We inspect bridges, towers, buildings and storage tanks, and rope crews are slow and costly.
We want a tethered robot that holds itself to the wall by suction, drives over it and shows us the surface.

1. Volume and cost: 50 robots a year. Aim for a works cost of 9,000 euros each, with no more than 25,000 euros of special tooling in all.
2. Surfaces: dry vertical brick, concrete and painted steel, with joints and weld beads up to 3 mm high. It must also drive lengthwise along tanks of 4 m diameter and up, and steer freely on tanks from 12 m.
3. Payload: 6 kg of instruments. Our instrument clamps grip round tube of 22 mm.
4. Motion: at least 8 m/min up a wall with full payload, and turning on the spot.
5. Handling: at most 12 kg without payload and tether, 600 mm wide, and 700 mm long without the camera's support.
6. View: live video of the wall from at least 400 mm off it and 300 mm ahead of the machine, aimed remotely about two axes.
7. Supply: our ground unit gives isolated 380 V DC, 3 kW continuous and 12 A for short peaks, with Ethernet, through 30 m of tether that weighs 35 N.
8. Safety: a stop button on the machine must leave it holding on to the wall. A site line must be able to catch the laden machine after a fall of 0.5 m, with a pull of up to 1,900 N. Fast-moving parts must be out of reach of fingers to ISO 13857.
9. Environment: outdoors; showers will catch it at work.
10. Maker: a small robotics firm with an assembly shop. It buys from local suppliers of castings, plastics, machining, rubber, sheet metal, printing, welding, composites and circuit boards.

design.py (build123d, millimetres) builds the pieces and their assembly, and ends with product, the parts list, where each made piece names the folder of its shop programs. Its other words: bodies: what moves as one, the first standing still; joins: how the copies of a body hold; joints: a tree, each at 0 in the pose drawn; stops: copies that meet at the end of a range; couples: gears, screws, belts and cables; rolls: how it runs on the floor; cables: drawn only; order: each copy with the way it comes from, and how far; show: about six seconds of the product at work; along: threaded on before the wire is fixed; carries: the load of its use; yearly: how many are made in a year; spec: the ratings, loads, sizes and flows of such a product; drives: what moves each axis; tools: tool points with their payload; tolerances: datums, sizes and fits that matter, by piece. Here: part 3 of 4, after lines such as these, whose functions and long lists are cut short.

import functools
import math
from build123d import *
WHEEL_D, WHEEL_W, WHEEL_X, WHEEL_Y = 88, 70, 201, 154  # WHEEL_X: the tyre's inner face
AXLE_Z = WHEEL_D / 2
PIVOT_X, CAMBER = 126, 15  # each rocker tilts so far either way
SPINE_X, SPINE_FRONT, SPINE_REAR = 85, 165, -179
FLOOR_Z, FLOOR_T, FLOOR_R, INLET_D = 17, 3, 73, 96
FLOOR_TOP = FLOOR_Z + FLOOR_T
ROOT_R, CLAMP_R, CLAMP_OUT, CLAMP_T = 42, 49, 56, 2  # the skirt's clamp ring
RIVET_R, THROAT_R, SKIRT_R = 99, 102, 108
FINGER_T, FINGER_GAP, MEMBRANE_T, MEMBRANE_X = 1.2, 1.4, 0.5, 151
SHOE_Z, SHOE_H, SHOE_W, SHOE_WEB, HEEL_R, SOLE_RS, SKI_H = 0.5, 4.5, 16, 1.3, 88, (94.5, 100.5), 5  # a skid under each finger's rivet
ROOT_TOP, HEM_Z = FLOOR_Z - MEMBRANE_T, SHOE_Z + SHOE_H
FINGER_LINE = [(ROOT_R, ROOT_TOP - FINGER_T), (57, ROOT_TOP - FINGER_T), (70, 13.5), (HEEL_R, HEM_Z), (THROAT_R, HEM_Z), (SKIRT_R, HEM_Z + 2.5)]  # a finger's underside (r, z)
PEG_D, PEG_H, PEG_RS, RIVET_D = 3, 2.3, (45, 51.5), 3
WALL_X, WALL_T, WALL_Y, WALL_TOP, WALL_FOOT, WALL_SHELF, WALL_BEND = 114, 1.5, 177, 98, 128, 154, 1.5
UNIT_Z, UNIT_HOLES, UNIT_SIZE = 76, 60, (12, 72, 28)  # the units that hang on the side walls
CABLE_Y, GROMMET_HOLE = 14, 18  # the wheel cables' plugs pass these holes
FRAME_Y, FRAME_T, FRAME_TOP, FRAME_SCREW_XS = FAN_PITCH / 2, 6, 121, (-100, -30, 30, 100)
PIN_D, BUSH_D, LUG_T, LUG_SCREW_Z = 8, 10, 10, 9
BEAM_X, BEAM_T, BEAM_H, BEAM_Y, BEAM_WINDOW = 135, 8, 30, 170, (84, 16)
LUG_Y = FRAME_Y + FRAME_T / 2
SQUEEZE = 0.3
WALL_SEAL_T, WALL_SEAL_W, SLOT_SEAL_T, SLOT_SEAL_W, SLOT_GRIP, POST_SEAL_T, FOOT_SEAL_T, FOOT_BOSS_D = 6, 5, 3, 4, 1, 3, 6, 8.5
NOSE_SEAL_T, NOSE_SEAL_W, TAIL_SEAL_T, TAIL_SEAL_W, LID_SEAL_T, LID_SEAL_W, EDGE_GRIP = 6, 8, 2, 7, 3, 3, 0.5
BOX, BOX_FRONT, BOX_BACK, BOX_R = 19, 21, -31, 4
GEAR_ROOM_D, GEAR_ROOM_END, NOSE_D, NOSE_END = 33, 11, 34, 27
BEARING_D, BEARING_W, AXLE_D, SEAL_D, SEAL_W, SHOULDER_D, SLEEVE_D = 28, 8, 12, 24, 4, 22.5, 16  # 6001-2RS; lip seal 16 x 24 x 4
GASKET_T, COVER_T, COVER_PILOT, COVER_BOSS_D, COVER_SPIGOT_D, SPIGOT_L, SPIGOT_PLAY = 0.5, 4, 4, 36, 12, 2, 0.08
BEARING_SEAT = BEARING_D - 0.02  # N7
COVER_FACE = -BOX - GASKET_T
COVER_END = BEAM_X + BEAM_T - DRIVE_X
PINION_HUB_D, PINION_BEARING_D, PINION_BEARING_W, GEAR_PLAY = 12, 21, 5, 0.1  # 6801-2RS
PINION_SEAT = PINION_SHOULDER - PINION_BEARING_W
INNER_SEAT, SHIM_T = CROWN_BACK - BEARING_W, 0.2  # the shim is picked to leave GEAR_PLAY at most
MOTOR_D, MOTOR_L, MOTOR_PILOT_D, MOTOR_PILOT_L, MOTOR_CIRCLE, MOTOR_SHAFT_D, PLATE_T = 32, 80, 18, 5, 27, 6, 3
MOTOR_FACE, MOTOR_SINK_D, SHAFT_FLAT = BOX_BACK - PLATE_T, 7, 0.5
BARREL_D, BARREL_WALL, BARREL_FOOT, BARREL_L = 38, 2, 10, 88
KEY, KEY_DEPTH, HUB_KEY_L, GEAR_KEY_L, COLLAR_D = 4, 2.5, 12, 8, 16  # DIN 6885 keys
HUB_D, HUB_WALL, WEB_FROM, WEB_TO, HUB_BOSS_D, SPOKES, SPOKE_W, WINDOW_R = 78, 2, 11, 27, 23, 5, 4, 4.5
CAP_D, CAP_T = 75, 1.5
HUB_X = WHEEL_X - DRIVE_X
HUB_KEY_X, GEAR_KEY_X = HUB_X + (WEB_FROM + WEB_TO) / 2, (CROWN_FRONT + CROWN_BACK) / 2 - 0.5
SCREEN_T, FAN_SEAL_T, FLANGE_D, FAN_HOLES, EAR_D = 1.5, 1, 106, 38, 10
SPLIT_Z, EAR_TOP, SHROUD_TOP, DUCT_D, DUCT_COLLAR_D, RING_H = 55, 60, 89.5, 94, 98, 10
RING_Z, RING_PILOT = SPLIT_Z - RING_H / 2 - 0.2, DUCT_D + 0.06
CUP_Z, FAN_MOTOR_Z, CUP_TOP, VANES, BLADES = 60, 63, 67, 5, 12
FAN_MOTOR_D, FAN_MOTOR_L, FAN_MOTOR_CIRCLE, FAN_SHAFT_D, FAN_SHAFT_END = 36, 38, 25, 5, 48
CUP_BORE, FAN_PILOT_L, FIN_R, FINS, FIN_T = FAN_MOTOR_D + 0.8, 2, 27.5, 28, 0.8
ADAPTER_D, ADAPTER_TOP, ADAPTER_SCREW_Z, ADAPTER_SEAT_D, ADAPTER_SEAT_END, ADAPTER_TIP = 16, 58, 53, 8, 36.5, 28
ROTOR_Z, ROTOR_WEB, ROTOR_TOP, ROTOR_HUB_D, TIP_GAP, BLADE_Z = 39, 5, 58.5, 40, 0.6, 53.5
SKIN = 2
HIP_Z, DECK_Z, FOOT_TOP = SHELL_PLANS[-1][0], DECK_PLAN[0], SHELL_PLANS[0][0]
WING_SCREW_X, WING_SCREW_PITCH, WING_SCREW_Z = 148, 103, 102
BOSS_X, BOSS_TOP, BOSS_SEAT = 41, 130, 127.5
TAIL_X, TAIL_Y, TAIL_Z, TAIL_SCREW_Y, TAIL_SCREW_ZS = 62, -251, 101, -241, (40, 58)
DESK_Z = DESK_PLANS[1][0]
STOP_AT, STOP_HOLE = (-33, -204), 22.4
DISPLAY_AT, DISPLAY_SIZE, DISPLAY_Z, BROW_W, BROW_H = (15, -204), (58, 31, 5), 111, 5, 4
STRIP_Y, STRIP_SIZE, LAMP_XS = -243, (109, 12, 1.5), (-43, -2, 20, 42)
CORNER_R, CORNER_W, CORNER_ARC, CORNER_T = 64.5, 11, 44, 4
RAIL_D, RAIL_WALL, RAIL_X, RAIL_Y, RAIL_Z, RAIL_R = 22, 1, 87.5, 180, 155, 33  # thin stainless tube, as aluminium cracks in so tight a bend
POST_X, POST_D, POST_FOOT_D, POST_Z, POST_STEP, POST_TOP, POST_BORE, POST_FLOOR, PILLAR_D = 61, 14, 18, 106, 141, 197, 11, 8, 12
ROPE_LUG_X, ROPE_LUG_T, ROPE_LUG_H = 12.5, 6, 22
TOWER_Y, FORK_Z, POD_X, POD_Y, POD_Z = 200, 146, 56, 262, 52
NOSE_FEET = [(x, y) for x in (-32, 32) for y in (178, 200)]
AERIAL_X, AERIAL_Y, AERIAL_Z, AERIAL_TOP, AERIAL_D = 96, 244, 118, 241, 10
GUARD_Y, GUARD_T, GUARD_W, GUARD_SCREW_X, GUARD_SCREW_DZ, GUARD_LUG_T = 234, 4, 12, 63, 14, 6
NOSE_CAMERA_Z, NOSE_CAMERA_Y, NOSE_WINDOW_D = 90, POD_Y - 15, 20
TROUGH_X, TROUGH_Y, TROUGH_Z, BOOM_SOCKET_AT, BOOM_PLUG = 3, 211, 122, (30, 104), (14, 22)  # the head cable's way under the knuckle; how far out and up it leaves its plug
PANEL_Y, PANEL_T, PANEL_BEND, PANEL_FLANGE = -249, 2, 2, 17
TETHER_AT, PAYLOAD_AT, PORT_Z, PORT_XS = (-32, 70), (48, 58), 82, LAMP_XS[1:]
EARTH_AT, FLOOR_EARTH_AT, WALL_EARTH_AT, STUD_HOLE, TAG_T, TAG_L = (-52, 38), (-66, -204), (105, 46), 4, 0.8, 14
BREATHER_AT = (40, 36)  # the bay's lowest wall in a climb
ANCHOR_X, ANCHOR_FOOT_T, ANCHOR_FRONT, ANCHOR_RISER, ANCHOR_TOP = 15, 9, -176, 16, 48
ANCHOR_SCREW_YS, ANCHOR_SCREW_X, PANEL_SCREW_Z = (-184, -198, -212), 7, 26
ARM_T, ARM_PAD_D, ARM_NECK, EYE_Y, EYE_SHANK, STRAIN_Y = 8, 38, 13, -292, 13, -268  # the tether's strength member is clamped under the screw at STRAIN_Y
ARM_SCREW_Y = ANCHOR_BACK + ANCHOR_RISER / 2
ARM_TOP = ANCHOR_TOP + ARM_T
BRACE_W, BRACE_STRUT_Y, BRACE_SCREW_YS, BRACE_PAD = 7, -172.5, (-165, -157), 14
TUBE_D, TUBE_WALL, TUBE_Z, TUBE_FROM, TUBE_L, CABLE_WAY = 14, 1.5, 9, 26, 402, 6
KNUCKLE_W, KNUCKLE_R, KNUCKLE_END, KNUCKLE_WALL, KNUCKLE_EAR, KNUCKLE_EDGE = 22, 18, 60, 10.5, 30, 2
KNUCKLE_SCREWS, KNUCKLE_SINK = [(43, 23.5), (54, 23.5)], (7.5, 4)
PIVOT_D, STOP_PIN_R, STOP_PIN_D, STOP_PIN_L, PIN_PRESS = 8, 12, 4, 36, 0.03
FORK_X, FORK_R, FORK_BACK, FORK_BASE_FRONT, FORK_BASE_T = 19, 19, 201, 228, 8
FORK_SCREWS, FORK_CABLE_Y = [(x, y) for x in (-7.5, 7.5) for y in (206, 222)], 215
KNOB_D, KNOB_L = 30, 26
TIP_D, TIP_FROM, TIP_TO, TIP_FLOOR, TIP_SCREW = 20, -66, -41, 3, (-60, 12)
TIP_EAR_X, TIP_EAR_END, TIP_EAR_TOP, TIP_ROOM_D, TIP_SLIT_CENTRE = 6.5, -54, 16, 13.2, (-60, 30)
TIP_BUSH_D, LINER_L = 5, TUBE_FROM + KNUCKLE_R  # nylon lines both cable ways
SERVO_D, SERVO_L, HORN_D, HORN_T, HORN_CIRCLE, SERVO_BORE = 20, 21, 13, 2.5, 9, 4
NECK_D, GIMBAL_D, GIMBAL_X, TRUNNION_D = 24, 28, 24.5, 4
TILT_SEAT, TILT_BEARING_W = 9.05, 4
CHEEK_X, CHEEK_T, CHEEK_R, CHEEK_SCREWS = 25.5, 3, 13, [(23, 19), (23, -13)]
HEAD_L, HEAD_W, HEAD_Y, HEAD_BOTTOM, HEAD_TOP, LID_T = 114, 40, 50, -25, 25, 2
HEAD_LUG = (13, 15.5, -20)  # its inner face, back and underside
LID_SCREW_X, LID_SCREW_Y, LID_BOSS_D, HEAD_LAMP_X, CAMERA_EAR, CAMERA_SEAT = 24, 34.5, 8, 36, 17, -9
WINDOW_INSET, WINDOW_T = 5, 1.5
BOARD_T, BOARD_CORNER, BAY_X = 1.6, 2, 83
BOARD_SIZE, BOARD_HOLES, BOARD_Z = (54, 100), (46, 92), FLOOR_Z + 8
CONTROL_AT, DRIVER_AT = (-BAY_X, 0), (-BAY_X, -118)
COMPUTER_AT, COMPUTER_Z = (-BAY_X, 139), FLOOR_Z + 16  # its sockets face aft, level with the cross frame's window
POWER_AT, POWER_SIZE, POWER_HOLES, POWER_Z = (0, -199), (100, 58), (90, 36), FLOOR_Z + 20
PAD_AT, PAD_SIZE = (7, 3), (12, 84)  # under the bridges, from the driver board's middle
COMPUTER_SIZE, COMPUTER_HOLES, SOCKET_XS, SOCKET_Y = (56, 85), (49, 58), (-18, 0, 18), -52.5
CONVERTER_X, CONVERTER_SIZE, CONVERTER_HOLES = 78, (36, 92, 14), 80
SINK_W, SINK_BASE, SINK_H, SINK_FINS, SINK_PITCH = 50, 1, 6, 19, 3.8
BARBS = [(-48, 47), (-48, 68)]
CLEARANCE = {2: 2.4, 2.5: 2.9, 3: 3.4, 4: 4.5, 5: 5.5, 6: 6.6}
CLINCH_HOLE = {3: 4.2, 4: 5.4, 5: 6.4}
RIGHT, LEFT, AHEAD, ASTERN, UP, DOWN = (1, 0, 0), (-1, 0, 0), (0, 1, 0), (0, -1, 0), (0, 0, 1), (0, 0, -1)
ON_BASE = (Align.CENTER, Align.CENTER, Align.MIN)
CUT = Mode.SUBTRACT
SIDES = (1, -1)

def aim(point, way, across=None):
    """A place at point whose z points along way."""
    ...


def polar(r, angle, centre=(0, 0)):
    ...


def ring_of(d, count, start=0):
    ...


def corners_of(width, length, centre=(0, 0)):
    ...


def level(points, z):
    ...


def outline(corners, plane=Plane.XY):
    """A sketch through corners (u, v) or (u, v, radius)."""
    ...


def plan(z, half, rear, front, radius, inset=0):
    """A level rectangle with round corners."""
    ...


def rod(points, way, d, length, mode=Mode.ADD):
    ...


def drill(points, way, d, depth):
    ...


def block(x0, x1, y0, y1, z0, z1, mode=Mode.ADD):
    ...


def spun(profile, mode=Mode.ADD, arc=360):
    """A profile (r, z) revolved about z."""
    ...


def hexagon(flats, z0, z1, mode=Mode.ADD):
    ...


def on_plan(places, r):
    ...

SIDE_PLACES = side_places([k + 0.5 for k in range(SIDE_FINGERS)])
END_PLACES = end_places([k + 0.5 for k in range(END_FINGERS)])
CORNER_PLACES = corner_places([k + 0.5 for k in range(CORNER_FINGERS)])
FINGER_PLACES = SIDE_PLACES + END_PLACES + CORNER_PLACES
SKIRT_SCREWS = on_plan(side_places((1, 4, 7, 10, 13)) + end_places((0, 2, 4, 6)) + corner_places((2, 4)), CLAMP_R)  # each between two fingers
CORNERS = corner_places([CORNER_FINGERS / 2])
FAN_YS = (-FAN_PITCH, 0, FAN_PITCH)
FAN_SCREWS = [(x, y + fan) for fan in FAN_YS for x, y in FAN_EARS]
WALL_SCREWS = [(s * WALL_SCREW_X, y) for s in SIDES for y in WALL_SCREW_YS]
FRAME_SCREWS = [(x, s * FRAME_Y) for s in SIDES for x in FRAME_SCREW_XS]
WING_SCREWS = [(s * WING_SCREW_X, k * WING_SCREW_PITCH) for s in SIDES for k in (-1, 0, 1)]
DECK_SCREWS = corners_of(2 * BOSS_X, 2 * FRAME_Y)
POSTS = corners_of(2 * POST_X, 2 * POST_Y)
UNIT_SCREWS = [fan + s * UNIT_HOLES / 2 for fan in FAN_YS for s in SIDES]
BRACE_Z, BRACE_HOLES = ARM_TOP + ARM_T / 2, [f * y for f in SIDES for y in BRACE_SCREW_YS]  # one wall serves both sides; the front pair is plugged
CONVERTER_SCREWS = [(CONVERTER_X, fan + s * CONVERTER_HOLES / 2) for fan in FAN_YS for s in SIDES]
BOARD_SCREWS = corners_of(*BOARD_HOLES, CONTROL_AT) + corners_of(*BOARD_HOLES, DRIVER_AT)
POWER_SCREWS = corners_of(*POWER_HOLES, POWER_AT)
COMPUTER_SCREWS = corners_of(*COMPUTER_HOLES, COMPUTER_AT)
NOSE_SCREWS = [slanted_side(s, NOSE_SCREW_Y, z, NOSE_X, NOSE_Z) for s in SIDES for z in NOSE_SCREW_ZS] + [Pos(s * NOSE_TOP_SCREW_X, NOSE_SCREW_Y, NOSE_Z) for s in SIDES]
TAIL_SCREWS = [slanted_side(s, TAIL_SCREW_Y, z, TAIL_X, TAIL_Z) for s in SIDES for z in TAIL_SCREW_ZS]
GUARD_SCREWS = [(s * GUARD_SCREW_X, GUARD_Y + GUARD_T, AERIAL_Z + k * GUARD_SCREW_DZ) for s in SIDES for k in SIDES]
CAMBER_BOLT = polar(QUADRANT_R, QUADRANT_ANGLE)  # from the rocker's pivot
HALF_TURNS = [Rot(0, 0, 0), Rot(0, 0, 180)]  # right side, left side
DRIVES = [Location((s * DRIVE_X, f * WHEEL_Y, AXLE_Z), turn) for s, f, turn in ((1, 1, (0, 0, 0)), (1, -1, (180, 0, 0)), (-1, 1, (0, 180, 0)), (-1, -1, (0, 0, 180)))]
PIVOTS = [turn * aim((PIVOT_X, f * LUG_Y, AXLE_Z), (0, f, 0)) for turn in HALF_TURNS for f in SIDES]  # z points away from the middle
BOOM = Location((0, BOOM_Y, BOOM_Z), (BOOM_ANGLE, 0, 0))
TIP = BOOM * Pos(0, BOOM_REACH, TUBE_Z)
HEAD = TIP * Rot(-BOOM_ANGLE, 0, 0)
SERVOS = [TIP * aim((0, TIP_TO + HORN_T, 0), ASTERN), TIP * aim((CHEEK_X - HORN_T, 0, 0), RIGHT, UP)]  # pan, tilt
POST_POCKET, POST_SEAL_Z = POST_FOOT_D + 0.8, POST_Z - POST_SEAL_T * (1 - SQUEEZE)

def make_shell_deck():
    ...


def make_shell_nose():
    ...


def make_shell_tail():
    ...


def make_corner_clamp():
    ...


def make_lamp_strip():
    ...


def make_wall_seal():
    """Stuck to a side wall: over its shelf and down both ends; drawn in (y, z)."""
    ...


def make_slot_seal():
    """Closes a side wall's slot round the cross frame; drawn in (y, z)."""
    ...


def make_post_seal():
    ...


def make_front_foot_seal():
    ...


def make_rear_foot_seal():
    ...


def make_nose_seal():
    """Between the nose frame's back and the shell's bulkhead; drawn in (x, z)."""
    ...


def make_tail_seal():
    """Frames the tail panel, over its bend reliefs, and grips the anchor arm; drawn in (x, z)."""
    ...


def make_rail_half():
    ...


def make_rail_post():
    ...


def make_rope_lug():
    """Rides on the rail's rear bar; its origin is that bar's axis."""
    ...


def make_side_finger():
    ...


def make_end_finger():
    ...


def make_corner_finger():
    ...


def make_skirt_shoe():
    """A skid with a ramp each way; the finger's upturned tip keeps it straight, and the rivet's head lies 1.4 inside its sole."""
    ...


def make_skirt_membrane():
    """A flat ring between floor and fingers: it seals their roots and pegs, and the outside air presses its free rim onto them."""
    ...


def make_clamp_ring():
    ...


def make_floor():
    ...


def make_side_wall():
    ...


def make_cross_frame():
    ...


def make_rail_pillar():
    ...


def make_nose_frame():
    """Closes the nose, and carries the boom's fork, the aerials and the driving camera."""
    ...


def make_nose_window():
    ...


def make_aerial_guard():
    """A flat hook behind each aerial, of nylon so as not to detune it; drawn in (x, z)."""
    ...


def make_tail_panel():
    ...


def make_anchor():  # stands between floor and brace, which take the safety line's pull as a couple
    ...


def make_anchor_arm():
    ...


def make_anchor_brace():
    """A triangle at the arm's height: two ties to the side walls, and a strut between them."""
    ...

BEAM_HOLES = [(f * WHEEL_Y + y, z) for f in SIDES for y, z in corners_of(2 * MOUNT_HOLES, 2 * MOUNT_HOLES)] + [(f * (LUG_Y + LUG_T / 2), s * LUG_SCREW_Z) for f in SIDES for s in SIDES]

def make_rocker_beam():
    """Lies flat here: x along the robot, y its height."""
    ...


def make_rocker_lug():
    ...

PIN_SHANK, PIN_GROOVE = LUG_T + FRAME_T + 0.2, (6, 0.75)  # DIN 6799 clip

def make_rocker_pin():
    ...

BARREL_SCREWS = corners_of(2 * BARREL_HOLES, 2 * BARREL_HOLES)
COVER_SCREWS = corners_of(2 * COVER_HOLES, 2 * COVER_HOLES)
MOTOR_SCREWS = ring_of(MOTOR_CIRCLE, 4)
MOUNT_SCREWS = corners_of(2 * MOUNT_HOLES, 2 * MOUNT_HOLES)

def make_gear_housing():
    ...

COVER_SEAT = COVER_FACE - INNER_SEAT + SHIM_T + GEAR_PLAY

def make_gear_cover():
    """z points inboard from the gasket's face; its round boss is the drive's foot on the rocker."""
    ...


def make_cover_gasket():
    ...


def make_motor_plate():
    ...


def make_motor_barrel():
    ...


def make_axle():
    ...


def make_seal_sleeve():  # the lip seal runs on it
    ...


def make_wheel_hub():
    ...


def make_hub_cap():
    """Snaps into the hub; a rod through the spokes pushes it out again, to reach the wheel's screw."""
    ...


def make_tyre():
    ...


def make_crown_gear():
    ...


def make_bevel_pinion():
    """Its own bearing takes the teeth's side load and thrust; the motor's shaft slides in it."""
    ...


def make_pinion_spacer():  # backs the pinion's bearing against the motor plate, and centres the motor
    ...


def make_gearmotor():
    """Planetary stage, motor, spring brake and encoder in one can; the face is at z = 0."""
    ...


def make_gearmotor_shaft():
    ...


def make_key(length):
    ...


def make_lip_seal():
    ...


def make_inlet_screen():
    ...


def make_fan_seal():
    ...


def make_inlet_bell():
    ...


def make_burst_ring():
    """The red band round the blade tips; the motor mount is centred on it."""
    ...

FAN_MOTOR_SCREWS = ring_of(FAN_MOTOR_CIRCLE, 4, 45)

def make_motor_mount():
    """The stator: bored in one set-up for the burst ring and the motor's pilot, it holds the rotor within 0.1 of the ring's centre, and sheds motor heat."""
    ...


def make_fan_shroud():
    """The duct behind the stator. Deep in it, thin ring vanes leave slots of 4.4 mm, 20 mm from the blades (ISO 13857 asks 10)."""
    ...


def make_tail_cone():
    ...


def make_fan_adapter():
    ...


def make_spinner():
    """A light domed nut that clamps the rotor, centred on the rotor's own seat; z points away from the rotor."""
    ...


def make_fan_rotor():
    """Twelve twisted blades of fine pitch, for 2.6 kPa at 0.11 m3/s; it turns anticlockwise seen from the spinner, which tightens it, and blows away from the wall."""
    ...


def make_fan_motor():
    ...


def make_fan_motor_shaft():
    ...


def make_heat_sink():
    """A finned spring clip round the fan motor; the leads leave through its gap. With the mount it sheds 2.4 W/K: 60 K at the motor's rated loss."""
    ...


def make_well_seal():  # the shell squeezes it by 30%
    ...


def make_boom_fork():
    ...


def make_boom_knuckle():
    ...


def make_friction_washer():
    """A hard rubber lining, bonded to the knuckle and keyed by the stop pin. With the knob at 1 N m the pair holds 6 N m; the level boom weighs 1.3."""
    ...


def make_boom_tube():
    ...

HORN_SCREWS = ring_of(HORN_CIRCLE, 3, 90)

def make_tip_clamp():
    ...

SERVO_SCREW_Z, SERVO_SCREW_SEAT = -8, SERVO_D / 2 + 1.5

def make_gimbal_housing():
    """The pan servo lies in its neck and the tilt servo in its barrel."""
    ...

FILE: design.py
def make_servo():
    with BuildPart() as servo:
        rod([(0, 0, 0)], DOWN, SERVO_D, SERVO_L)
        drill([(0, 0, 0)], DOWN, SERVO_BORE + 2.1, SERVO_L)
        for s in SIDES:
            drill([(s * SERVO_D / 2, 0, SERVO_SCREW_Z)], (-s, 0, 0), 2, 4.5)
        drill([(0, 0, 0)], DOWN, HORN_D + 0.2, 2.6)
    return servo.part


def make_servo_output():
    with BuildPart() as output:
        rod([(0, 0, HORN_T)], DOWN, HORN_D, HORN_T + 2.5)
        rod([(0, 0, 0)], DOWN, SERVO_BORE + 2, SERVO_L)
        drill([(0, 0, HORN_T)], DOWN, SERVO_BORE, HORN_T + SERVO_L)
        drill(level(HORN_SCREWS, HORN_T), DOWN, 2, 4.5)
    return output.part


def cheek_sketch():
    front, top = HEAD_Y - HEAD_W / 2, HEAD_TOP
    with BuildSketch() as cheek:
        add(outline([(0, 0), polar(CHEEK_R, -115), (15, HEAD_LUG[2], 6), (front - 0.3, HEAD_LUG[2], 2), (front - 0.3, top, 2), (12, top, 4), polar(CHEEK_R, 140)]))
        Circle(CHEEK_R)
    return cheek.sketch


CHEEK_HORN = [tuple((HEAD.inverse() * SERVOS[1] * Pos(u, v)).position)[1:] for u, v in HORN_SCREWS]


def make_head_cheek():
    with BuildPart() as cheek:
        extrude(cheek_sketch(), CHEEK_T, UP)
        drill([(0, 0, 0)], UP, TRUNNION_D - PIN_PRESS, CHEEK_T)
        drill(level(CHEEK_HORN, 0), UP, CLEARANCE[2], CHEEK_T)
        drill(level(CHEEK_SCREWS, 0), UP, CLEARANCE[3], CHEEK_T)
    return cheek.part


def oblong(z, inset):
    with BuildSketch(Plane((0, HEAD_Y, z))) as sketch:
        SlotOverall(HEAD_L - 2 * inset, HEAD_W - 2 * inset)
    return sketch.sketch


LID_SCREWS = [(s * LID_SCREW_X, LID_SCREW_Y) for s in SIDES]
HEAD_FLOOR = HEAD_BOTTOM + WINDOW_T + 2


def make_head_case():
    inner, back, under = HEAD_LUG
    ears = [(s * CAMERA_EAR, HEAD_Y) for s in SIDES]
    with BuildPart() as case:
        extrude(oblong(HEAD_BOTTOM, 0), HEAD_TOP - HEAD_BOTTOM, UP)
        fillet(case.edges().group_by(Axis.Z)[0], 2.5)
        block(-CHEEK_X, CHEEK_X, back, HEAD_Y, under, HEAD_TOP)
        block(-inner, inner, back, HEAD_Y - HEAD_W / 2, under + 3, HEAD_TOP, CUT)
        for s in SIDES:
            block(s * (inner + 2), s * CHEEK_X, back + 2, HEAD_Y - HEAD_W / 2, CHEEK_SCREWS[1][1] + 4, CHEEK_SCREWS[0][1] - 4, CUT)
        extrude(oblong(HEAD_FLOOR, SKIN), HEAD_TOP - HEAD_FLOOR, UP, mode=CUT)
        extrude(oblong(HEAD_BOTTOM, WINDOW_INSET - 0.2), WINDOW_T, UP, mode=CUT)
        rod(level(LID_SCREWS, HEAD_TOP), DOWN, LID_BOSS_D, 9)
        drill(level(LID_SCREWS, HEAD_TOP), DOWN, 1.8, 7)
        rod(level(ears, HEAD_FLOOR), UP, 6.5, CAMERA_SEAT - HEAD_FLOOR)
        drill(level(ears, CAMERA_SEAT), DOWN, 1.8, 8)
        lamps = [(s * HEAD_LAMP_X, HEAD_Y) for s in SIDES]
        rod(level(lamps, HEAD_FLOOR), UP, 25.5, 6)
        drill(level(lamps, HEAD_FLOOR), UP, 22.2, 6)
        drill(level(lamps, HEAD_BOTTOM), UP, 19, 6)
        drill([(0, HEAD_Y, HEAD_BOTTOM)], UP, 14.5, 6)
        drill([(-1, 0, 0)], AHEAD, CABLE_WAY, HEAD_Y)
        for s in SIDES:
            drill([(s * CHEEK_X, y, z) for y, z in CHEEK_SCREWS], (-s, 0, 0), 2.4, 8.5)
    return case.part


def lid_line(inset):
    """The mouth of the head case, round its two bosses."""
    with BuildSketch(Plane.XY.offset(HEAD_TOP)) as line:
        add(oblong(0, SKIN + inset))
        with Locations(*LID_SCREWS):
            Circle(LID_BOSS_D / 2 + inset, mode=CUT)
    return line.sketch


def make_head_lid():
    lip = LID_SEAL_W * (1 - SQUEEZE)
    with BuildPart() as lid:
        extrude(oblong(HEAD_TOP, 0), LID_T, UP)
        chamfer(lid.edges().group_by(Axis.Z)[-1], 1)
        extrude(lid_line(lip), LID_SEAL_T + 0.5, DOWN)
        extrude(lid_line(lip + 1.5), LID_SEAL_T + 0.5, DOWN, mode=CUT)
        drill(level(LID_SCREWS, HEAD_TOP), UP, 2.6, LID_T)
    return lid.part


def make_lid_seal():  # squeezed between the lid's lip and the case, so that two screws will do
    with BuildPart() as seal:
        with BuildSketch():
            add(Pos(0, 0, -HEAD_TOP) * lid_line(0))
            offset(amount=LID_SEAL_W * SQUEEZE)
            add(Pos(0, 0, -HEAD_TOP) * lid_line(LID_SEAL_W * (1 - SQUEEZE)), mode=CUT)
        extrude(amount=LID_SEAL_T)
    return seal.part


def make_head_window():
    with BuildPart() as window:
        with BuildSketch():
            SlotOverall(HEAD_L - 2 * WINDOW_INSET, HEAD_W - 2 * WINDOW_INSET)
        extrude(amount=WINDOW_T)
    return window.part


# ======== Boards

def board(size, holes):
    with BuildPart() as laminate:
        with BuildSketch():
            RectangleRounded(*size, BOARD_CORNER)
        extrude(amount=BOARD_T)
        drill(level(corners_of(*holes), 0), UP, 3.2, BOARD_T)
    return laminate.part


def make_control_board():
    return board(BOARD_SIZE, BOARD_HOLES)


def make_driver_board():
    return board(BOARD_SIZE, BOARD_HOLES)


def make_power_board():
    return board(POWER_SIZE, POWER_HOLES)


# ======== Bought parts

def make_ring(bore, d, length):
    with BuildPart() as ring:
        Cylinder(d / 2, length, align=ON_BASE)
        Cylinder(bore / 2, length, align=ON_BASE, mode=CUT)
    return ring.part


def make_turned(profile):
    with BuildPart() as turned:
        spun(profile)
    return turned.part


def shank(d, length):
    return [(0, -length), (0.38 * d, -length), (d / 2, 0.12 * d - length), (d / 2, 0)]


def make_cap_screw(d, length):  # ISO 4762
    head, key = {2: (3.8, 1.5), 3: (5.5, 2.5), 4: (7, 3), 5: (8.5, 4)}[d]
    with BuildPart() as screw:
        spun([*shank(d, length), (head / 2, 0), (head / 2, 0.9 * d), (0.45 * head, d), (0, d)])
        hexagon(key, 0.45 * d, d, CUT)
    return screw.part


def make_button_screw(d, length):  # ISO 7380
    head, key = {2.5: (4.7, 1.5), 3: (5.7, 2), 4: (7.6, 2.5), 5: (9.5, 3), 6: (10.5, 4)}[d]
    high = 0.55 * d
    with BuildPart() as screw:
        spun([*shank(d, length), (head / 2, 0), (head / 2, 0.15 * high), (0.43 * head, 0.5 * high), (0.25 * head, high), (0, high)])
        hexagon(key, 0.35 * high, high, CUT)
    return screw.part


def make_countersunk_screw(d, length):  # ISO 10642
    with BuildPart() as screw:
        spun([*shank(d, length)[:-1], (d / 2, -0.62 * d), (1.12 * d, 0), (0, 0)])
        hexagon(2, -1.3, 0, CUT)
    return screw.part


def make_tapping_screw(d, length):
    r, high = 0.95 * d, 0.83 * d
    with BuildPart() as screw:
        spun([(0, -length), (0.1 * d, -length), (d / 2, 0.8 * d - length), (d / 2, 0), (r, 0), (r, 0.58 * high), (0.65 * r, high), (0, high)])
        with PolarLocations(0, 2, 0, 180):
            with Locations((0, 0, high)):
                Box(d, 0.2 * d, high, mode=CUT)
    return screw.part


def make_set_screw(d, length):  # ISO 4026
    with BuildPart() as screw:
        spun([*shank(d, length), (0, 0)])
        hexagon(d / 2, -d / 2, 0, CUT)
    return screw.part


def make_hex_bolt(d, length, flats, high):  # ISO 4017
    with BuildPart() as bolt:
        spun([*shank(d, length), (0, 0)])
        hexagon(flats, 0, high)
    return bolt.part


def make_nut(d, flats, high):
    with BuildPart() as nut:
        hexagon(flats, 0, high)
        drill([(0, 0, 0)], UP, d, high)
    return nut.part


def make_clinch_nut(d):
    body, high, neck = {3: (6.3, 1.5), 5: (8.7, 2)}[d] + (CLINCH_HOLE[d],)
    return make_turned([(d / 2, -0.9), (neck / 2, -0.9), (neck / 2, 0), (body / 2, 0), (body / 2, high), (d / 2, high)])


def make_earth_stud():  # self-clinching, M4 x 10
    return make_turned([(0, 0), (STUD_HOLE / 2, 0), (STUD_HOLE / 2, 10), (0, 10)])


def make_earth_tag():
    """A ring terminal; its barrel points along x."""
    with BuildPart() as tag:
        Cylinder(4, TAG_T, align=ON_BASE)
        block(0, TAG_L, -1.6, 1.6, 0, TAG_T)
        rod([(TAG_L, 0, 2 * TAG_T + 0.2)], LEFT, 4 * TAG_T, 6)
        drill([(0, 0, 0)], UP, 4.3, TAG_T)
    return tag.part


def make_thermal_pad():  # leads the bridges' heat into the floor
    with BuildPart() as pad:
        Box(*PAD_SIZE, BOARD_Z - FLOOR_TOP, align=ON_BASE)
    return pad.part


def make_insert(d, length):
    return make_turned([(d / 2, -length), (d / 2 + 0.5, -length), (d / 2 + 0.5, 0), (d / 2, 0)])


def make_rivet(grip):
    r, head = RIVET_D / 2, [(2.6, 0), (2.2, 0.9), (1.3, 1.55), (0, 1.8)]
    return make_turned([*[(x, -grip - z) for x, z in reversed(head)], (r, -grip), (r, 0), *head])


def make_dowel(d, length):  # ISO 2338 or, hardened, ISO 8734
    return make_turned([(0, 0), (0.4 * d, 0), (d / 2, 0.1 * d), (d / 2, length - 0.1 * d), (0.4 * d, length), (0, length)])


def make_clip():  # DIN 6799, size 6
    with BuildPart() as clip:
        add(make_ring(PIN_GROOVE[0], 12, 0.7))
        block(0, 6, -2.6, 2.6, 0, 0.7, CUT)
    return clip.part


def make_grommet(bore, hole, sheet):
    rim = hole / 2 + 2
    return make_turned([(bore / 2, -1.5), (rim, -1.5), (rim, 0), (hole / 2, 0), (hole / 2, sheet), (rim, sheet), (rim, sheet + 1.5), (bore / 2, sheet + 1.5)])


def make_hole_plug():
    r = CLEARANCE[4] / 2
    return make_turned([(0, -WALL_T - 2), (r - 0.5, -WALL_T - 2), (r + 0.5, -WALL_T), (r, -WALL_T), (r, 0), (r + 1.5, 0), (r + 1, 1), (0, 1)])


def make_post_cap():
    r, plug = POST_D / 2, POST_BORE / 2
    return make_turned([(0, -6), (plug - 0.5, -6), (plug + 0.2, -4.5), (plug + 0.2, 0), (r, 0), (r, r - 0.5, r - 1.5), (0, r - 0.5)])


def make_knob(stud):
    """A fluted hand knob: one carries the pivot bolt, the other its nut."""
    r, reach = KNOB_D / 2, 2 * FORK_X + 12
    with BuildPart() as knob:
        spun([(0, 0), (11, 0), (11, 9), (r, 12), (r, KNOB_L, 3), (0, KNOB_L)])
        drill(level(ring_of(KNOB_D + 5, 9), 12), UP, 8, KNOB_L)
        if stud:
            rod([(0, 0, 0)], DOWN, PIVOT_D, reach)
        else:
            drill([(0, 0, 0)], UP, PIVOT_D, 16)
    return knob.part


def make_eye_bolt():  # the ring swivels into the line's pull
    with BuildPart() as eye:
        spun([*shank(6, EYE_SHANK), (8.5, 0), (8.5, 3), (5, 6), (0, 6)])
        with Locations((0, 0, 17)):
            Torus(11, 3, rotation=(0, 90, 0))
    return eye.part


def make_panel_part(thread, front):
    """A socket or switch that a nut holds in a panel: a threaded neck behind z = 0 and a profile in front."""
    return make_turned([(0, -14), (thread / 2 - 1, -14), (thread / 2 - 1, -9), (thread / 2, -9), (thread / 2, 0), *front])


def make_tether_connector():
    return make_panel_part(16, [(11, 0), (11, 3), (10, 3), (10, 6), (12, 6), (12, 22, 1), (10, 22), (10, 40, 2), (8, 48), (4.5, 48), (4.5, 44), (0, 44)])


def make_payload_connector():
    with BuildPart() as connector:
        add(make_panel_part(16, [(10.5, 0), (10.5, 10), (9, 10), (9, 32, 4), (0, 32)]))
        with Locations(aim((0, 0, 22), LEFT)):
            Cylinder(10, 32, align=ON_BASE)
        with Locations(aim((4, 0, 22), RIGHT)):
            Cylinder(11, 8, align=ON_BASE)
    return connector.part


def make_boom_connector():
    """x points the way its cable leaves."""
    out, up = BOOM_PLUG
    with BuildPart() as connector:
        add(make_panel_part(12, [(8, 0), (8, 3), (7, 3), (7, out + 6, 3), (0, out + 6)]))
        rod([(0, 0, out)], RIGHT, 9, up)
    return connector.part


def make_breather():
    return make_panel_part(10, [(7, 0), (7, 4, 1.5), (0, 4)])


def make_port():
    return make_panel_part(10, [(7.5, 0), (7.5, 3), (5, 3), (5, 8), (4, 8), (4, 2), (0, 2)])


def make_fan_switch():
    return make_panel_part(10, [(7.5, 0), (7.5, 8), (5.5, 8), (5.5, 2), (4.5, 2), (4.5, 4.5), (0, 4.5)])


def make_status_lamp():
    return make_turned([(0, -7), (2.5, -7), (2.5, 0), (4, 0), (4, 1), (2.5, 1.2), (1.8, 2.4), (0, 3)])


def make_stop_switch():
    with BuildPart() as switch:
        spun([(0, -12), (11, -12), (11, 0), (15.5, 0), (15.5, 13), (0, 13)])
        block(-7, 7, -7, 7, -30, -12)
    return switch.part


def make_stop_cap():
    return make_turned([(0, 13), (12, 13), (12, 15), (16.5, 15), (16.5, 20, 2), (0, 21)])


def make_display():
    with BuildPart() as display:
        Box(*DISPLAY_SIZE, align=ON_BASE)
    return display.part


def make_aerial():
    """z points out of the nose's side and x up."""
    out, up = AERIAL_X - POD_X, AERIAL_TOP - AERIAL_Z
    with BuildPart() as aerial:
        with BuildLine() as path:
            FilletPolyline((0, 0, 0), (0, 0, out), (up, 0, out), radius=14)
        with BuildSketch():
            Circle(AERIAL_D / 2)
        sweep(path=path.line)
        spun([(0, -12), (4, -12), (4, 0), (5.5, 0), (5.5, 12), (0, 12)])
    return aerial.part


def make_camera():
    """A board camera that looks along -z; its ears rest on z = 0."""
    with BuildPart() as camera:
        block(-CAMERA_EAR - 3.5, CAMERA_EAR + 3.5, -4, 4, 0, 1.6)
        block(-12, 12, -10, 10, -3, 13)
        rod([(0, 0, 0)], DOWN, 14, 13)
        drill([(s * CAMERA_EAR, 0, 0) for s in SIDES], UP, 2.5, 2)
    return camera.part


def make_head_lamp():
    return make_turned([(0, 1.5), (8, 0), (11, 0), (11, 12), (9, 12), (9, 20), (0, 20)])


def make_wall_unit():
    """A boxed module that two screws hold to a side wall; its back is at x = 0."""
    deep, long, high = UNIT_SIZE
    with BuildPart() as unit:
        block(-deep + 2, 0, -long / 2, long / 2, -high / 2, high / 2)
        with Locations(*[(1 - deep, 0, k * 4) for k in range(-3, 4)]):
            Box(2, long - 24, 1.5)
        drill([(0, s * UNIT_HOLES / 2, 0) for s in SIDES], LEFT, 3, 6)
    return unit.part


def make_fan_converter():
    wide, long, high = CONVERTER_SIZE
    with BuildPart() as converter:
        Box(wide, long, high - 4, align=ON_BASE)
        Box(wide, long - 24, high, align=ON_BASE)
        rod([(x, s * (long / 2 - 6), 0) for x in (-10, 10) for s in SIDES], UP, 6, high)
        drill([(0, s * CONVERTER_HOLES / 2, 0) for s in SIDES], UP, 3, 7)
    return converter.part


def make_converter_sink():
    """Hangs under the floor below a converter, its fins along the air that runs to the fan."""
    with BuildPart() as sink:
        Box(SINK_W, CONVERTER_SIZE[1], SINK_BASE, align=ON_BASE)
        with GridLocations(0, SINK_PITCH, 1, SINK_FINS):
            Box(SINK_W, FIN_T, SINK_H, align=ON_BASE)
        drill([(0, s * CONVERTER_HOLES / 2, 0) for s in SIDES], UP, CLEARANCE[3] + 0.2, SINK_BASE)
    return sink.part


def make_computer():
    with BuildPart() as computer:
        extrude(plan(0, COMPUTER_SIZE[0] / 2, SOCKET_Y, SOCKET_Y + COMPUTER_SIZE[1], 3), BOARD_T, UP)
        block(-15, 15, -15, 20, 0, 12)
        for x in SOCKET_XS:
            block(x - 7.5, x + 7.5, SOCKET_Y, SOCKET_Y + 17.5, 0, 16)
        drill(level(corners_of(*COMPUTER_HOLES), 0), UP, 2.75, BOARD_T)
    return computer.part

def make_barb():
    with BuildPart() as barb:
        spun([(0.8, -4), (2.5, -4), (2.5, 0), (3, 0), (3, 3), (1.4, 3), (1.4, 6), (1.9, 6), (1.3, 9), (0.8, 9)])
        hexagon(7, 0, 3)
        drill([(0, 0, -4)], UP, 1.6, 13)
    return barb.part


# ======== Assembly

def under_floor(points):
    return [aim((x, y, FLOOR_Z), DOWN) for x, y in points]


def standing(points, z):
    return [Pos(x, y, z) for x, y in points]


def each(frames, *places):
    return [frame * place for frame in frames for place in places]


def on_axle(x, way=RIGHT):
    """In a drive: z along the axle, x toward the keys."""
    return aim((x, 0, 0), way, AHEAD)


def on_motor(y, way=AHEAD):
    return aim((0, y, 0), way, LEFT)


def on_panel(x, z, inside=0):
    return aim((x, PANEL_Y + inside, z), AHEAD if inside else ASTERN, RIGHT)


def at_corners(spine):
    """A flat piece at both corners of one end, the second turned over."""
    f = math.copysign(1, spine)
    return [aim((f * SPINE_X, spine, FLOOR_TOP), UP, (f, 0, 0)), aim((-f * SPINE_X, spine, FLOOR_TOP + FOOT_SEAL_T), DOWN, (-f, 0, 0))]


FANS = standing([(0, y) for y in FAN_YS], 0)
WALL_UNITS = [Pos(WALL_X - WALL_T, y, UNIT_Z) for y in FAN_YS]
LEFT_UNITS = each(HALF_TURNS[1:], *WALL_UNITS)  # front, middle, rear
BOLTS = [turn * aim((PIVOT_X + CAMBER_BOLT[0], f * (FRAME_Y - FRAME_T / 2), AXLE_Z + CAMBER_BOLT[1]), (0, -f, 0)) for turn in HALF_TURNS for f in SIDES]
AERIALS = [aim((s * POD_X, AERIAL_Y, AERIAL_Z), (s, 0, 0), UP) for s in SIDES]
CAMERAS = [HEAD * Pos(0, HEAD_Y, CAMERA_SEAT), aim((0, NOSE_CAMERA_Y, NOSE_CAMERA_Z), ASTERN)]
BOOM_SOCKET = aim((BOOM_SOCKET_AT[0], POD_Y, BOOM_SOCKET_AT[1]), AHEAD, UP)
SKIRT_Z = FINGER_LINE[0][1] - CLAMP_T
EARTHS = [aim((EARTH_AT[0], PANEL_Y + PANEL_T, EARTH_AT[1]), AHEAD, UP), aim((*FLOOR_EARTH_AT, FLOOR_TOP), UP, ASTERN),
          *[aim((s * (WALL_X - WALL_T), s * WALL_EARTH_AT[0], WALL_EARTH_AT[1]), (-s, 0, 0), ASTERN) for s in SIDES]]  # on the tail panel, the floor and both side walls
PANEL_NUTS = each(TAIL_SCREWS, aim((0, 0, -SKIN - PANEL_T), DOWN))

if __name__ == "__main__":
    button = functools.cache(make_button_screw)
    cap = functools.cache(make_cap_screw)
    tapping = functools.cache(make_tapping_screw)
    clinch, standoff, insert, grommet, unit = make_clinch_nut(3), make_ring(3, 4.2, 8), make_insert(3, 4), make_grommet(5, GROMMET_HOLE, WALL_T), make_wall_unit()
    inner_ring, outer_ring = make_ring(AXLE_D, 17.1, BEARING_W), make_ring(17.2, BEARING_D, BEARING_W)
    copies = lambda piece, places: [at * piece for at in places]

    assembly = Compound(children=[
        Pos(0, 0, FLOOR_Z) * make_floor(),  # Floor-1
        *copies(clinch, standing(SKIRT_SCREWS, FLOOR_TOP) + under_floor(FAN_SCREWS)),  # Floor nut
        *copies(standoff, standing(BOARD_SCREWS + on_plan(CORNERS, CORNER_R), FLOOR_Z)),  # Standoff
        *copies(make_ring(3, 4.2, POWER_Z - FLOOR_Z), standing(POWER_SCREWS, FLOOR_Z)),  # Tall standoff
        *copies(make_ring(2.5, 4.2, COMPUTER_Z - FLOOR_Z), standing(COMPUTER_SCREWS, FLOOR_Z)),  # Computer standoff
        *copies(make_clinch_nut(5), standing(BARBS, FLOOR_TOP)),  # Barb nut
        *copies(make_barb(), standing(BARBS, FLOOR_TOP + 2)),  # Pressure barb
        *copies(make_cross_frame(), each(HALF_TURNS, Pos(0, FRAME_Y))),  # Cross frame
        *copies(button(3, 8), under_floor(FRAME_SCREWS)),  # Frame screw
        *copies(make_side_wall(), HALF_TURNS),  # Side wall
        *copies(clinch, each(HALF_TURNS, *standing(WALL_SCREWS[:5], FLOOR_TOP + WALL_T), *[aim((x, y, WALL_TOP - WALL_T), DOWN) for x, y in WING_SCREWS[:3]])),  # Wall nut
        *copies(button(3, 6), under_floor(WALL_SCREWS)),  # Wall screw
        *copies(grommet, each(HALF_TURNS, *[aim((WALL_X - WALL_T, f * CABLE_Y, AXLE_Z), RIGHT) for f in SIDES])),  # Wall grommet
        *copies(make_hole_plug(), [aim((s * WALL_X, -y, BRACE_Z), (s, 0, 0)) for s in SIDES for y in BRACE_SCREW_YS]),  # Hole plug
        *copies(make_wall_seal(), each(HALF_TURNS, aim((WALL_X, 0, 0), RIGHT))),  # Wall seal
        *copies(make_slot_seal(), each(HALF_TURNS, *[aim((WALL_X - WALL_T - SLOT_SEAL_T, f * FRAME_Y, 0), RIGHT) for f in SIDES])),  # Slot seal
        *copies(make_front_foot_seal(), at_corners(SPINE_FRONT)),  # Front foot seal
        *copies(make_rear_foot_seal(), at_corners(SPINE_REAR)),  # Rear foot seal
        *copies(make_rail_pillar(), standing(POSTS, FLOOR_TOP)),  # Rail pillar
        *copies(button(5, 12), under_floor(POSTS)),  # Pillar screw

        *copies(make_side_finger(), SIDE_PLACES),  # Side finger
        *copies(make_end_finger(), END_PLACES),  # End finger
        *copies(make_corner_finger(), CORNER_PLACES),  # Corner finger
        *copies(make_skirt_shoe(), FINGER_PLACES),  # Skirt shoe
        Pos(0, 0, ROOT_TOP) * make_skirt_membrane(),  # Skirt membrane-1
        *copies(make_rivet(FINGER_T + SHOE_WEB), each(FINGER_PLACES, Pos(RIVET_R, 0, HEM_Z + FINGER_T))),  # Skirt rivet
        Pos(0, 0, SKIRT_Z) * make_clamp_ring(),  # Clamp ring-1
        *copies(button(3, 8), [aim((x, y, SKIRT_Z), DOWN) for x, y in SKIRT_SCREWS]),  # Skirt screw, thread lock

        *copies(make_inlet_screen(), each(FANS, Pos(0, 0, FLOOR_TOP))),  # Inlet screen
        *copies(make_fan_seal(), each(FANS, Pos(0, 0, FLOOR_TOP + SCREEN_T))),  # Fan seal
        *copies(make_inlet_bell(), FANS),  # Inlet bell
        *copies(make_burst_ring(), each(FANS, Pos(0, 0, RING_Z))),  # Burst ring
        *copies(make_motor_mount(), FANS),  # Motor mount
        *copies(make_fan_shroud(), FANS),  # Fan shroud
        *copies(make_fan_motor(), FANS),  # Fan motor
        *copies(make_fan_motor_shaft(), FANS),  # Fan motor shaft
        *copies(button(3, 8), each(FANS, *[aim((x, y, CUP_Z), DOWN) for x, y in FAN_MOTOR_SCREWS])),  # Fan motor screw, thread lock
        *copies(make_fan_adapter(), FANS),  # Fan adapter
        *copies(make_set_screw(3, 5), each(FANS, aim((FAN_SHAFT_D / 2 + 4.5, 0, ADAPTER_SCREW_Z), RIGHT))),  # Adapter set screw, thread lock
        *copies(make_fan_rotor(), FANS),  # Fan rotor
        *copies(make_spinner(), each(FANS, aim((0, 0, ROTOR_Z), DOWN))),  # Spinner
        *copies(make_heat_sink(), FANS),  # Motor heat sink
        *copies(make_tail_cone(), FANS),  # Tail cone
        *copies(cap(3, 45), standing(FAN_SCREWS, EAR_TOP)),  # Fan screw, thread lock
        *copies(make_well_seal(), each(FANS, Pos(0, 0, SHROUD_TOP))),  # Well seal

        *copies(make_rocker_beam(), each(HALF_TURNS, aim((BEAM_X, 0, AXLE_Z), RIGHT))),  # Rocker beam
        *copies(make_rocker_lug(), each(HALF_TURNS, *[aim((PIVOT_X, y, AXLE_Z), ASTERN) for y in (LUG_Y + LUG_T, -LUG_Y)])),  # Rocker lug
        *copies(make_ring(PIN_D + 0.04, BUSH_D, LUG_T), PIVOTS),  # Rocker bush
        *copies(make_rocker_pin(), each(PIVOTS, Pos(0, 0, LUG_T + 0.1))),  # Rocker pin
        *copies(make_clip(), [aim((at * Pos(0, 0, LUG_T + 0.1 - PIN_SHANK - 0.72)).position, tuple(at.z_axis.direction), DOWN) for at in PIVOTS]),  # Pin clip
        *copies(button(4, 16), each(HALF_TURNS, *[aim((BEAM_X + BEAM_T, y, AXLE_Z + z), RIGHT) for y, z in BEAM_HOLES[8:]])),  # Lug screw
        *copies(make_ring(6.4, 12, 1.6), BOLTS),  # Camber washer
        *copies(make_hex_bolt(6, 16, 10, 4), each(BOLTS, Pos(0, 0, 1.6))),  # Camber bolt

        *copies(make_gear_housing(), DRIVES),  # Gear housing
        *copies(make_cover_gasket(), each(DRIVES, on_axle(-BOX, LEFT))),  # Cover gasket
        *copies(make_gear_cover(), each(DRIVES, on_axle(COVER_FACE, LEFT))),  # Gear cover
        *copies(cap(3, 10), each(DRIVES, *[aim((COVER_FACE - COVER_T, y, z), LEFT) for y, z in COVER_SCREWS])),  # Cover screw
        *copies(button(4, 16), each(DRIVES, *[aim((COVER_END - BEAM_T, y, z), LEFT) for y, z in MOUNT_SCREWS])),  # Mount screw, thread lock
        *copies(outer_ring, each(DRIVES, on_axle(GEAR_ROOM_END), on_axle(INNER_SEAT))),  # Axle bearing outer
        *copies(inner_ring, each(DRIVES, on_axle(GEAR_ROOM_END), on_axle(INNER_SEAT))),  # Axle bearing inner
        *copies(make_ring(22, BEARING_SEAT - 0.1, SHIM_T), each(DRIVES, on_axle(COVER_FACE - COVER_SEAT))),  # Bearing shim
        *copies(make_lip_seal(), each(DRIVES, on_axle(NOSE_END - SEAL_W))),  # Lip seal
        *copies(make_axle(), each(DRIVES, on_axle(0))),  # Axle
        *copies(make_key(HUB_KEY_L), each(DRIVES, aim((HUB_KEY_X, AXLE_D / 2 - KEY_DEPTH, 0), AHEAD))),  # Hub key
        *copies(make_key(GEAR_KEY_L), each(DRIVES, aim((GEAR_KEY_X, AXLE_D / 2 - KEY_DEPTH, 0), AHEAD))),  # Gear key
        *copies(make_crown_gear(), each(DRIVES, on_axle(0))),  # Crown gear
        *copies(make_seal_sleeve(), each(DRIVES, on_axle(BOX))),  # Seal sleeve
        *copies(make_wheel_hub(), each(DRIVES, on_axle(HUB_X))),  # Wheel hub
        *copies(make_tyre(), each(DRIVES, on_axle(HUB_X))),  # Tyre
        *copies(make_ring(5.3, 15, 1.2), each(DRIVES, on_axle(HUB_X + WEB_TO))),  # Wheel washer
        *copies(button(5, 12), each(DRIVES, on_axle(HUB_X + WEB_TO + 1.2))),  # Wheel screw, thread lock
        *copies(make_hub_cap(), each(DRIVES, on_axle(HUB_X + WHEEL_W - CAP_T))),  # Hub cap
        *copies(make_gearmotor(), each(DRIVES, on_motor(MOTOR_FACE))),  # Gearmotor
        *copies(make_gearmotor_shaft(), each(DRIVES, on_motor(MOTOR_FACE))),  # Gearmotor shaft
        *copies(make_bevel_pinion(), each(DRIVES, on_motor(0))),  # Bevel pinion
        *copies(make_ring(15, PINION_BEARING_D, PINION_BEARING_W), each(DRIVES, on_motor(PINION_SEAT))),  # Pinion bearing outer
        *copies(make_ring(PINION_HUB_D, 14.9, PINION_BEARING_W), each(DRIVES, on_motor(PINION_SEAT))),  # Pinion bearing inner
        *copies(make_pinion_spacer(), each(DRIVES, on_motor(BOX_BACK))),  # Pinion spacer
        *copies(make_motor_plate(), each(DRIVES, on_motor(MOTOR_FACE))),  # Motor plate
        *copies(make_countersunk_screw(3, 8), each(DRIVES, *[on_motor(MOTOR_FACE) * Pos(u, v, PLATE_T - 0.14) for u, v in MOTOR_SCREWS])),  # Motor screw
        *copies(make_motor_barrel(), each(DRIVES, on_motor(MOTOR_FACE, ASTERN))),  # Motor barrel
        *copies(cap(3, 20), each(DRIVES, *[aim((x, MOTOR_FACE - BARREL_FOOT, z), ASTERN) for x, z in BARREL_SCREWS])),  # Barrel screw
        *copies(grommet, each(DRIVES, on_motor(MOTOR_FACE - BARREL_L + WALL_T, ASTERN))),  # Barrel grommet

        *copies(make_fan_converter(), standing([(CONVERTER_X, y) for y in FAN_YS], FLOOR_TOP)),  # Fan converter
        *copies(make_converter_sink(), under_floor([(CONVERTER_X, y) for y in FAN_YS])),  # Converter heat sink
        *copies(button(3, 10), each(under_floor(CONVERTER_SCREWS), Pos(0, 0, SINK_BASE))),  # Converter screw
        *copies(unit, WALL_UNITS),  # Fan controller
        LEFT_UNITS[0] * unit,  # Radio-1
        LEFT_UNITS[1] * unit,  # Ethernet switch-1
        LEFT_UNITS[2] * unit,  # Drive converter-1
        *copies(button(3, 6), each(HALF_TURNS, *[aim((WALL_X, y, UNIT_Z), RIGHT) for y in UNIT_SCREWS])),  # Unit screw
        Pos(*CONTROL_AT, BOARD_Z) * make_control_board(),  # Control board-1
        Pos(*DRIVER_AT, FLOOR_TOP) * Pos(*PAD_AT) * make_thermal_pad(),  # Thermal pad-1
        Pos(*DRIVER_AT, BOARD_Z) * make_driver_board(),  # Driver board-1
        Pos(*POWER_AT, POWER_Z) * make_power_board(),  # Power board-1
        *copies(button(3, 6), standing(BOARD_SCREWS, BOARD_Z + BOARD_T) + standing(POWER_SCREWS, POWER_Z + BOARD_T)),  # Board screw
        Pos(*COMPUTER_AT, COMPUTER_Z) * make_computer(),  # Video computer-1
        *copies(button(2.5, 6), standing(COMPUTER_SCREWS, COMPUTER_Z + BOARD_T)),  # Computer screw

        Pos() * make_anchor(),  # Anchor-1
        *copies(button(5, 10), under_floor([(0, y) for y in ANCHOR_SCREW_YS])),  # Anchor screw
        Pos(0, 0, ANCHOR_TOP) * make_anchor_arm(),  # Anchor arm-1
        Pos(0, 0, ARM_TOP) * make_anchor_brace(),  # Anchor brace-1
        *copies(cap(5, 25), standing([(s * ANCHOR_SCREW_X, ARM_SCREW_Y) for s in SIDES], ARM_TOP + ARM_T)),  # Arm screw
        *copies(button(4, 10), [aim((s * WALL_X, y, BRACE_Z), (s, 0, 0)) for s in SIDES for y in BRACE_SCREW_YS]),  # Brace screw
        Pos(0, EYE_Y, ARM_TOP) * make_eye_bolt(),  # Safety eye-1
        aim((0, EYE_Y, ANCHOR_TOP), DOWN) * make_nut(6, 10, 3),  # Eye lock nut-1
        Pos(0, STRAIN_Y, ARM_TOP) * make_ring(6.4, 12, 1.6),  # Strain washer-1
        Pos(0, STRAIN_Y, ARM_TOP + 1.6) * button(6, 10),  # Strain screw-1
        Pos() * make_tail_panel(),  # Tail panel-1
        on_panel(0, 0) * make_tail_seal(),  # Tail seal-1
        *copies(button(4, 10), [on_panel(s * ANCHOR_SCREW_X, PANEL_SCREW_Z) for s in SIDES]),  # Panel screw
        *copies(clinch, PANEL_NUTS),  # Flange nut
        *copies(make_earth_stud(), [at * Pos(0, 0, -sheet) for at, sheet in zip(EARTHS, (PANEL_T, FLOOR_T, WALL_T, WALL_T))]),  # Earth stud
        *copies(make_earth_tag(), EARTHS),  # Earth tag
        *copies(make_ring(4.3, 8, TAG_T), each(EARTHS, Pos(0, 0, TAG_T))),  # Earth washer
        *copies(make_nut(4, 7, 3.2), each(EARTHS, Pos(0, 0, 2 * TAG_T))),  # Earth nut
        on_panel(*TETHER_AT) * make_tether_connector(),  # Tether connector-1
        on_panel(*PAYLOAD_AT) * make_payload_connector(),  # Payload connector-1
        *copies(make_nut(16, 19, 3), [on_panel(*at, PANEL_T) for at in (TETHER_AT, PAYLOAD_AT)]),  # Connector nut
        on_panel(PORT_XS[0], PORT_Z) * make_fan_switch(),  # Fan switch-1
        *copies(make_port(), [on_panel(x, PORT_Z) for x in PORT_XS[1:]]),  # Data port
        on_panel(*BREATHER_AT) * make_breather(),  # Breather-1
        *copies(make_nut(10, 13, 2.5), [on_panel(x, PORT_Z, PANEL_T) for x in PORT_XS] + [on_panel(*BREATHER_AT, PANEL_T)]),  # Port nut

        Pos() * make_nose_frame(),  # Nose frame-1
        aim((0, TOWER_Y, 0), ASTERN) * make_nose_seal(),  # Nose seal-1
        aim((0, POD_Y, NOSE_CAMERA_Z), ASTERN) * make_nose_window(),  # Nose window-1
        BOOM_SOCKET * make_boom_connector(),  # Boom connector-1
        BOOM_SOCKET * Pos(0, 0, -6) * make_nut(12, 14, 3),  # Boom connector nut-1
        *copies(make_insert(4, 8), [aim((x, y, FLOOR_TOP), DOWN) for x, y in NOSE_FEET] + standing(FORK_SCREWS, FORK_Z)),  # Frame insert
        *copies(insert, each(NOSE_SCREWS, Pos(0, 0, -SKIN))),  # Shell insert
        *copies(button(4, 10), under_floor(NOSE_FEET)),  # Nose foot screw
        *copies(make_aerial(), AERIALS),  # Aerial
        *copies(make_nut(8, 10, 2.5), each(AERIALS, Pos(0, 0, -6.5))),  # Aerial nut
        *copies(make_aerial_guard(), [aim((0, GUARD_Y + GUARD_T, 0), ASTERN), aim((0, GUARD_Y, 0), AHEAD, LEFT)]),  # Aerial guard
        *copies(insert, [aim((x, y - GUARD_T, z), ASTERN) for x, y, z in GUARD_SCREWS]),  # Guard insert
        *copies(button(3, 10), [aim((x, y + GUARD_LUG_T, z), AHEAD) for x, y, z in GUARD_SCREWS]),  # Guard screw
        *copies(make_camera(), CAMERAS),  # Camera
        *copies(tapping(2.2, 6.5), each(CAMERAS, *[Pos(s * CAMERA_EAR, 0, 1.6) for s in SIDES])),  # Camera screw

        Pos() * make_shell_nose(),  # Shell nose-1
        Pos() * make_shell_deck(),  # Shell deck-1
        Pos() * make_shell_tail(),  # Shell tail-1
        *copies(button(3, 8), standing(WING_SCREWS, WING_SCREW_Z)),  # Wing screw
        *copies(button(3, 12), standing(DECK_SCREWS, BOSS_SEAT)),  # Deck screw
        *copies(button(3, 6), NOSE_SCREWS + TAIL_SCREWS),  # Shell screw
        *copies(make_corner_clamp(), each(CORNERS, Pos(0, 0, FOOT_TOP))),  # Corner clamp
        *copies(button(3, 10), each(CORNERS, Pos(CORNER_R, 0, FOOT_TOP + 2))),  # Corner screw
        Pos(*STOP_AT, DESK_Z) * make_stop_switch(),  # Stop switch-1
        Pos(*STOP_AT, DESK_Z) * make_stop_cap(),  # Stop button-1
        Pos(*STOP_AT, DESK_Z - SKIN - 4) * make_ring(22, 27, 4),  # Stop nut-1
        Pos(*DISPLAY_AT, DISPLAY_Z) * make_display(),  # Display-1
        Pos(0, STRIP_Y, TAIL_Z) * make_lamp_strip(),  # Lamp strip-1
        *copies(make_status_lamp(), standing([(x, STRIP_Y) for x in LAMP_XS], TAIL_Z + STRIP_SIZE[2])),  # Status lamp

        *copies(make_rail_half(), each(HALF_TURNS, Pos(0, 0, RAIL_Z))),  # Rail half
        *copies(make_rail_post(), standing(POSTS, POST_Z)),  # Rail post
        *copies(make_post_seal(), standing(POSTS, POST_SEAL_Z)),  # Post seal
        *copies(make_rope_lug(), [aim((s * ROPE_LUG_X - ROPE_LUG_T / 2, -RAIL_Y, RAIL_Z), RIGHT) for s in SIDES]),  # Rope lug
        *copies(cap(5, 16), standing(POSTS, POST_Z + POST_FLOOR)),  # Post screw
        *copies(make_post_cap(), standing(POSTS, POST_TOP)),  # Post cap

        Pos() * make_boom_fork(),  # Boom fork-1
        *copies(cap(4, 16), standing(FORK_SCREWS, FORK_Z + FORK_BASE_T)),  # Fork screw
        BOOM * aim((-FORK_X, 0, 0), LEFT) * make_knob(True),  # Pivot knob-1
        BOOM * aim((FORK_X, 0, 0), RIGHT) * make_knob(False),  # Clamp knob-1
        *copies(make_friction_washer(), [BOOM * aim((s * KNUCKLE_W / 2, 0, 0), (s, 0, 0), DOWN) for s in SIDES]),  # Friction washer
        BOOM * make_boom_knuckle(),  # Boom knuckle-1
        BOOM * aim((STOP_PIN_L / 2, 0, -STOP_PIN_R), LEFT) * make_dowel(STOP_PIN_D, STOP_PIN_L),  # Stop pin-1
        *copies(cap(4, 16), [BOOM * aim((4 - KNUCKLE_W / 2, y, z), LEFT) for y, z in KNUCKLE_SCREWS]),  # Knuckle screw
        BOOM * aim((0, TUBE_FROM, TUBE_Z), ASTERN) * make_ring(SERVO_BORE, CABLE_WAY - 0.05, LINER_L),  # Cable liner-1
        BOOM * aim((0, TUBE_FROM, TUBE_Z), AHEAD) * make_boom_tube(),  # Boom tube-1
        TIP * make_tip_clamp(),  # Tip clamp-1
        TIP * aim((0, TIP_TO, 0), ASTERN) * make_ring(SERVO_BORE, TIP_BUSH_D - 0.05, TIP_FLOOR),  # Cable bush-1
        TIP * aim((-TIP_EAR_X, *TIP_SCREW), LEFT) * cap(3, 12),  # Tip screw-1
        TIP * make_gimbal_housing(),  # Gimbal housing-1
        *copies(make_servo(), SERVOS),  # Servo
        *copies(make_servo_output(), SERVOS),  # Servo output
        *copies(cap(2, 5), each(SERVOS, *[aim((s * SERVO_SCREW_SEAT, 0, SERVO_SCREW_Z), (s, 0, 0)) for s in SIDES])),  # Servo screw
        *copies(cap(2, 6), each(SERVOS, *standing(HORN_SCREWS, HORN_T + CHEEK_T))),  # Horn screw
        TIP * aim((-GIMBAL_X, 0, 0), RIGHT) * make_ring(5.7, 9, TILT_BEARING_W),  # Tilt bearing outer-1
        TIP * aim((-GIMBAL_X, 0, 0), RIGHT) * make_ring(TRUNNION_D, 5.6, TILT_BEARING_W),  # Tilt bearing inner-1
        HEAD * aim((-CHEEK_X - CHEEK_T, 0, 0), RIGHT) * make_dowel(TRUNNION_D, 10),  # Trunnion-1
        *copies(make_head_cheek(), [HEAD * aim((x, 0, 0), RIGHT) for x in (CHEEK_X, -CHEEK_X - CHEEK_T)]),  # Head cheek
        *copies(tapping(2.9, 9.5), [HEAD * aim((s * (CHEEK_X + CHEEK_T), y, z), (s, 0, 0)) for s in SIDES for y, z in CHEEK_SCREWS]),  # Cheek screw
        HEAD * make_head_case(),  # Head case-1
        HEAD * make_head_lid(),  # Head lid-1

        HEAD * Pos(0, 0, HEAD_TOP - LID_SEAL_T) * make_lid_seal(),  # Lid seal-1
        HEAD * aim((-1, HEAD_Y - HEAD_W / 2, 0), AHEAD) * make_grommet(3, CABLE_WAY, SKIN),  # Head grommet-1
        *copies(tapping(2.2, 6.5), each([HEAD], *standing(LID_SCREWS, HEAD_TOP + LID_T))),  # Lid screw
        HEAD * Pos(0, HEAD_Y, HEAD_BOTTOM) * make_head_window(),  # Head window-1
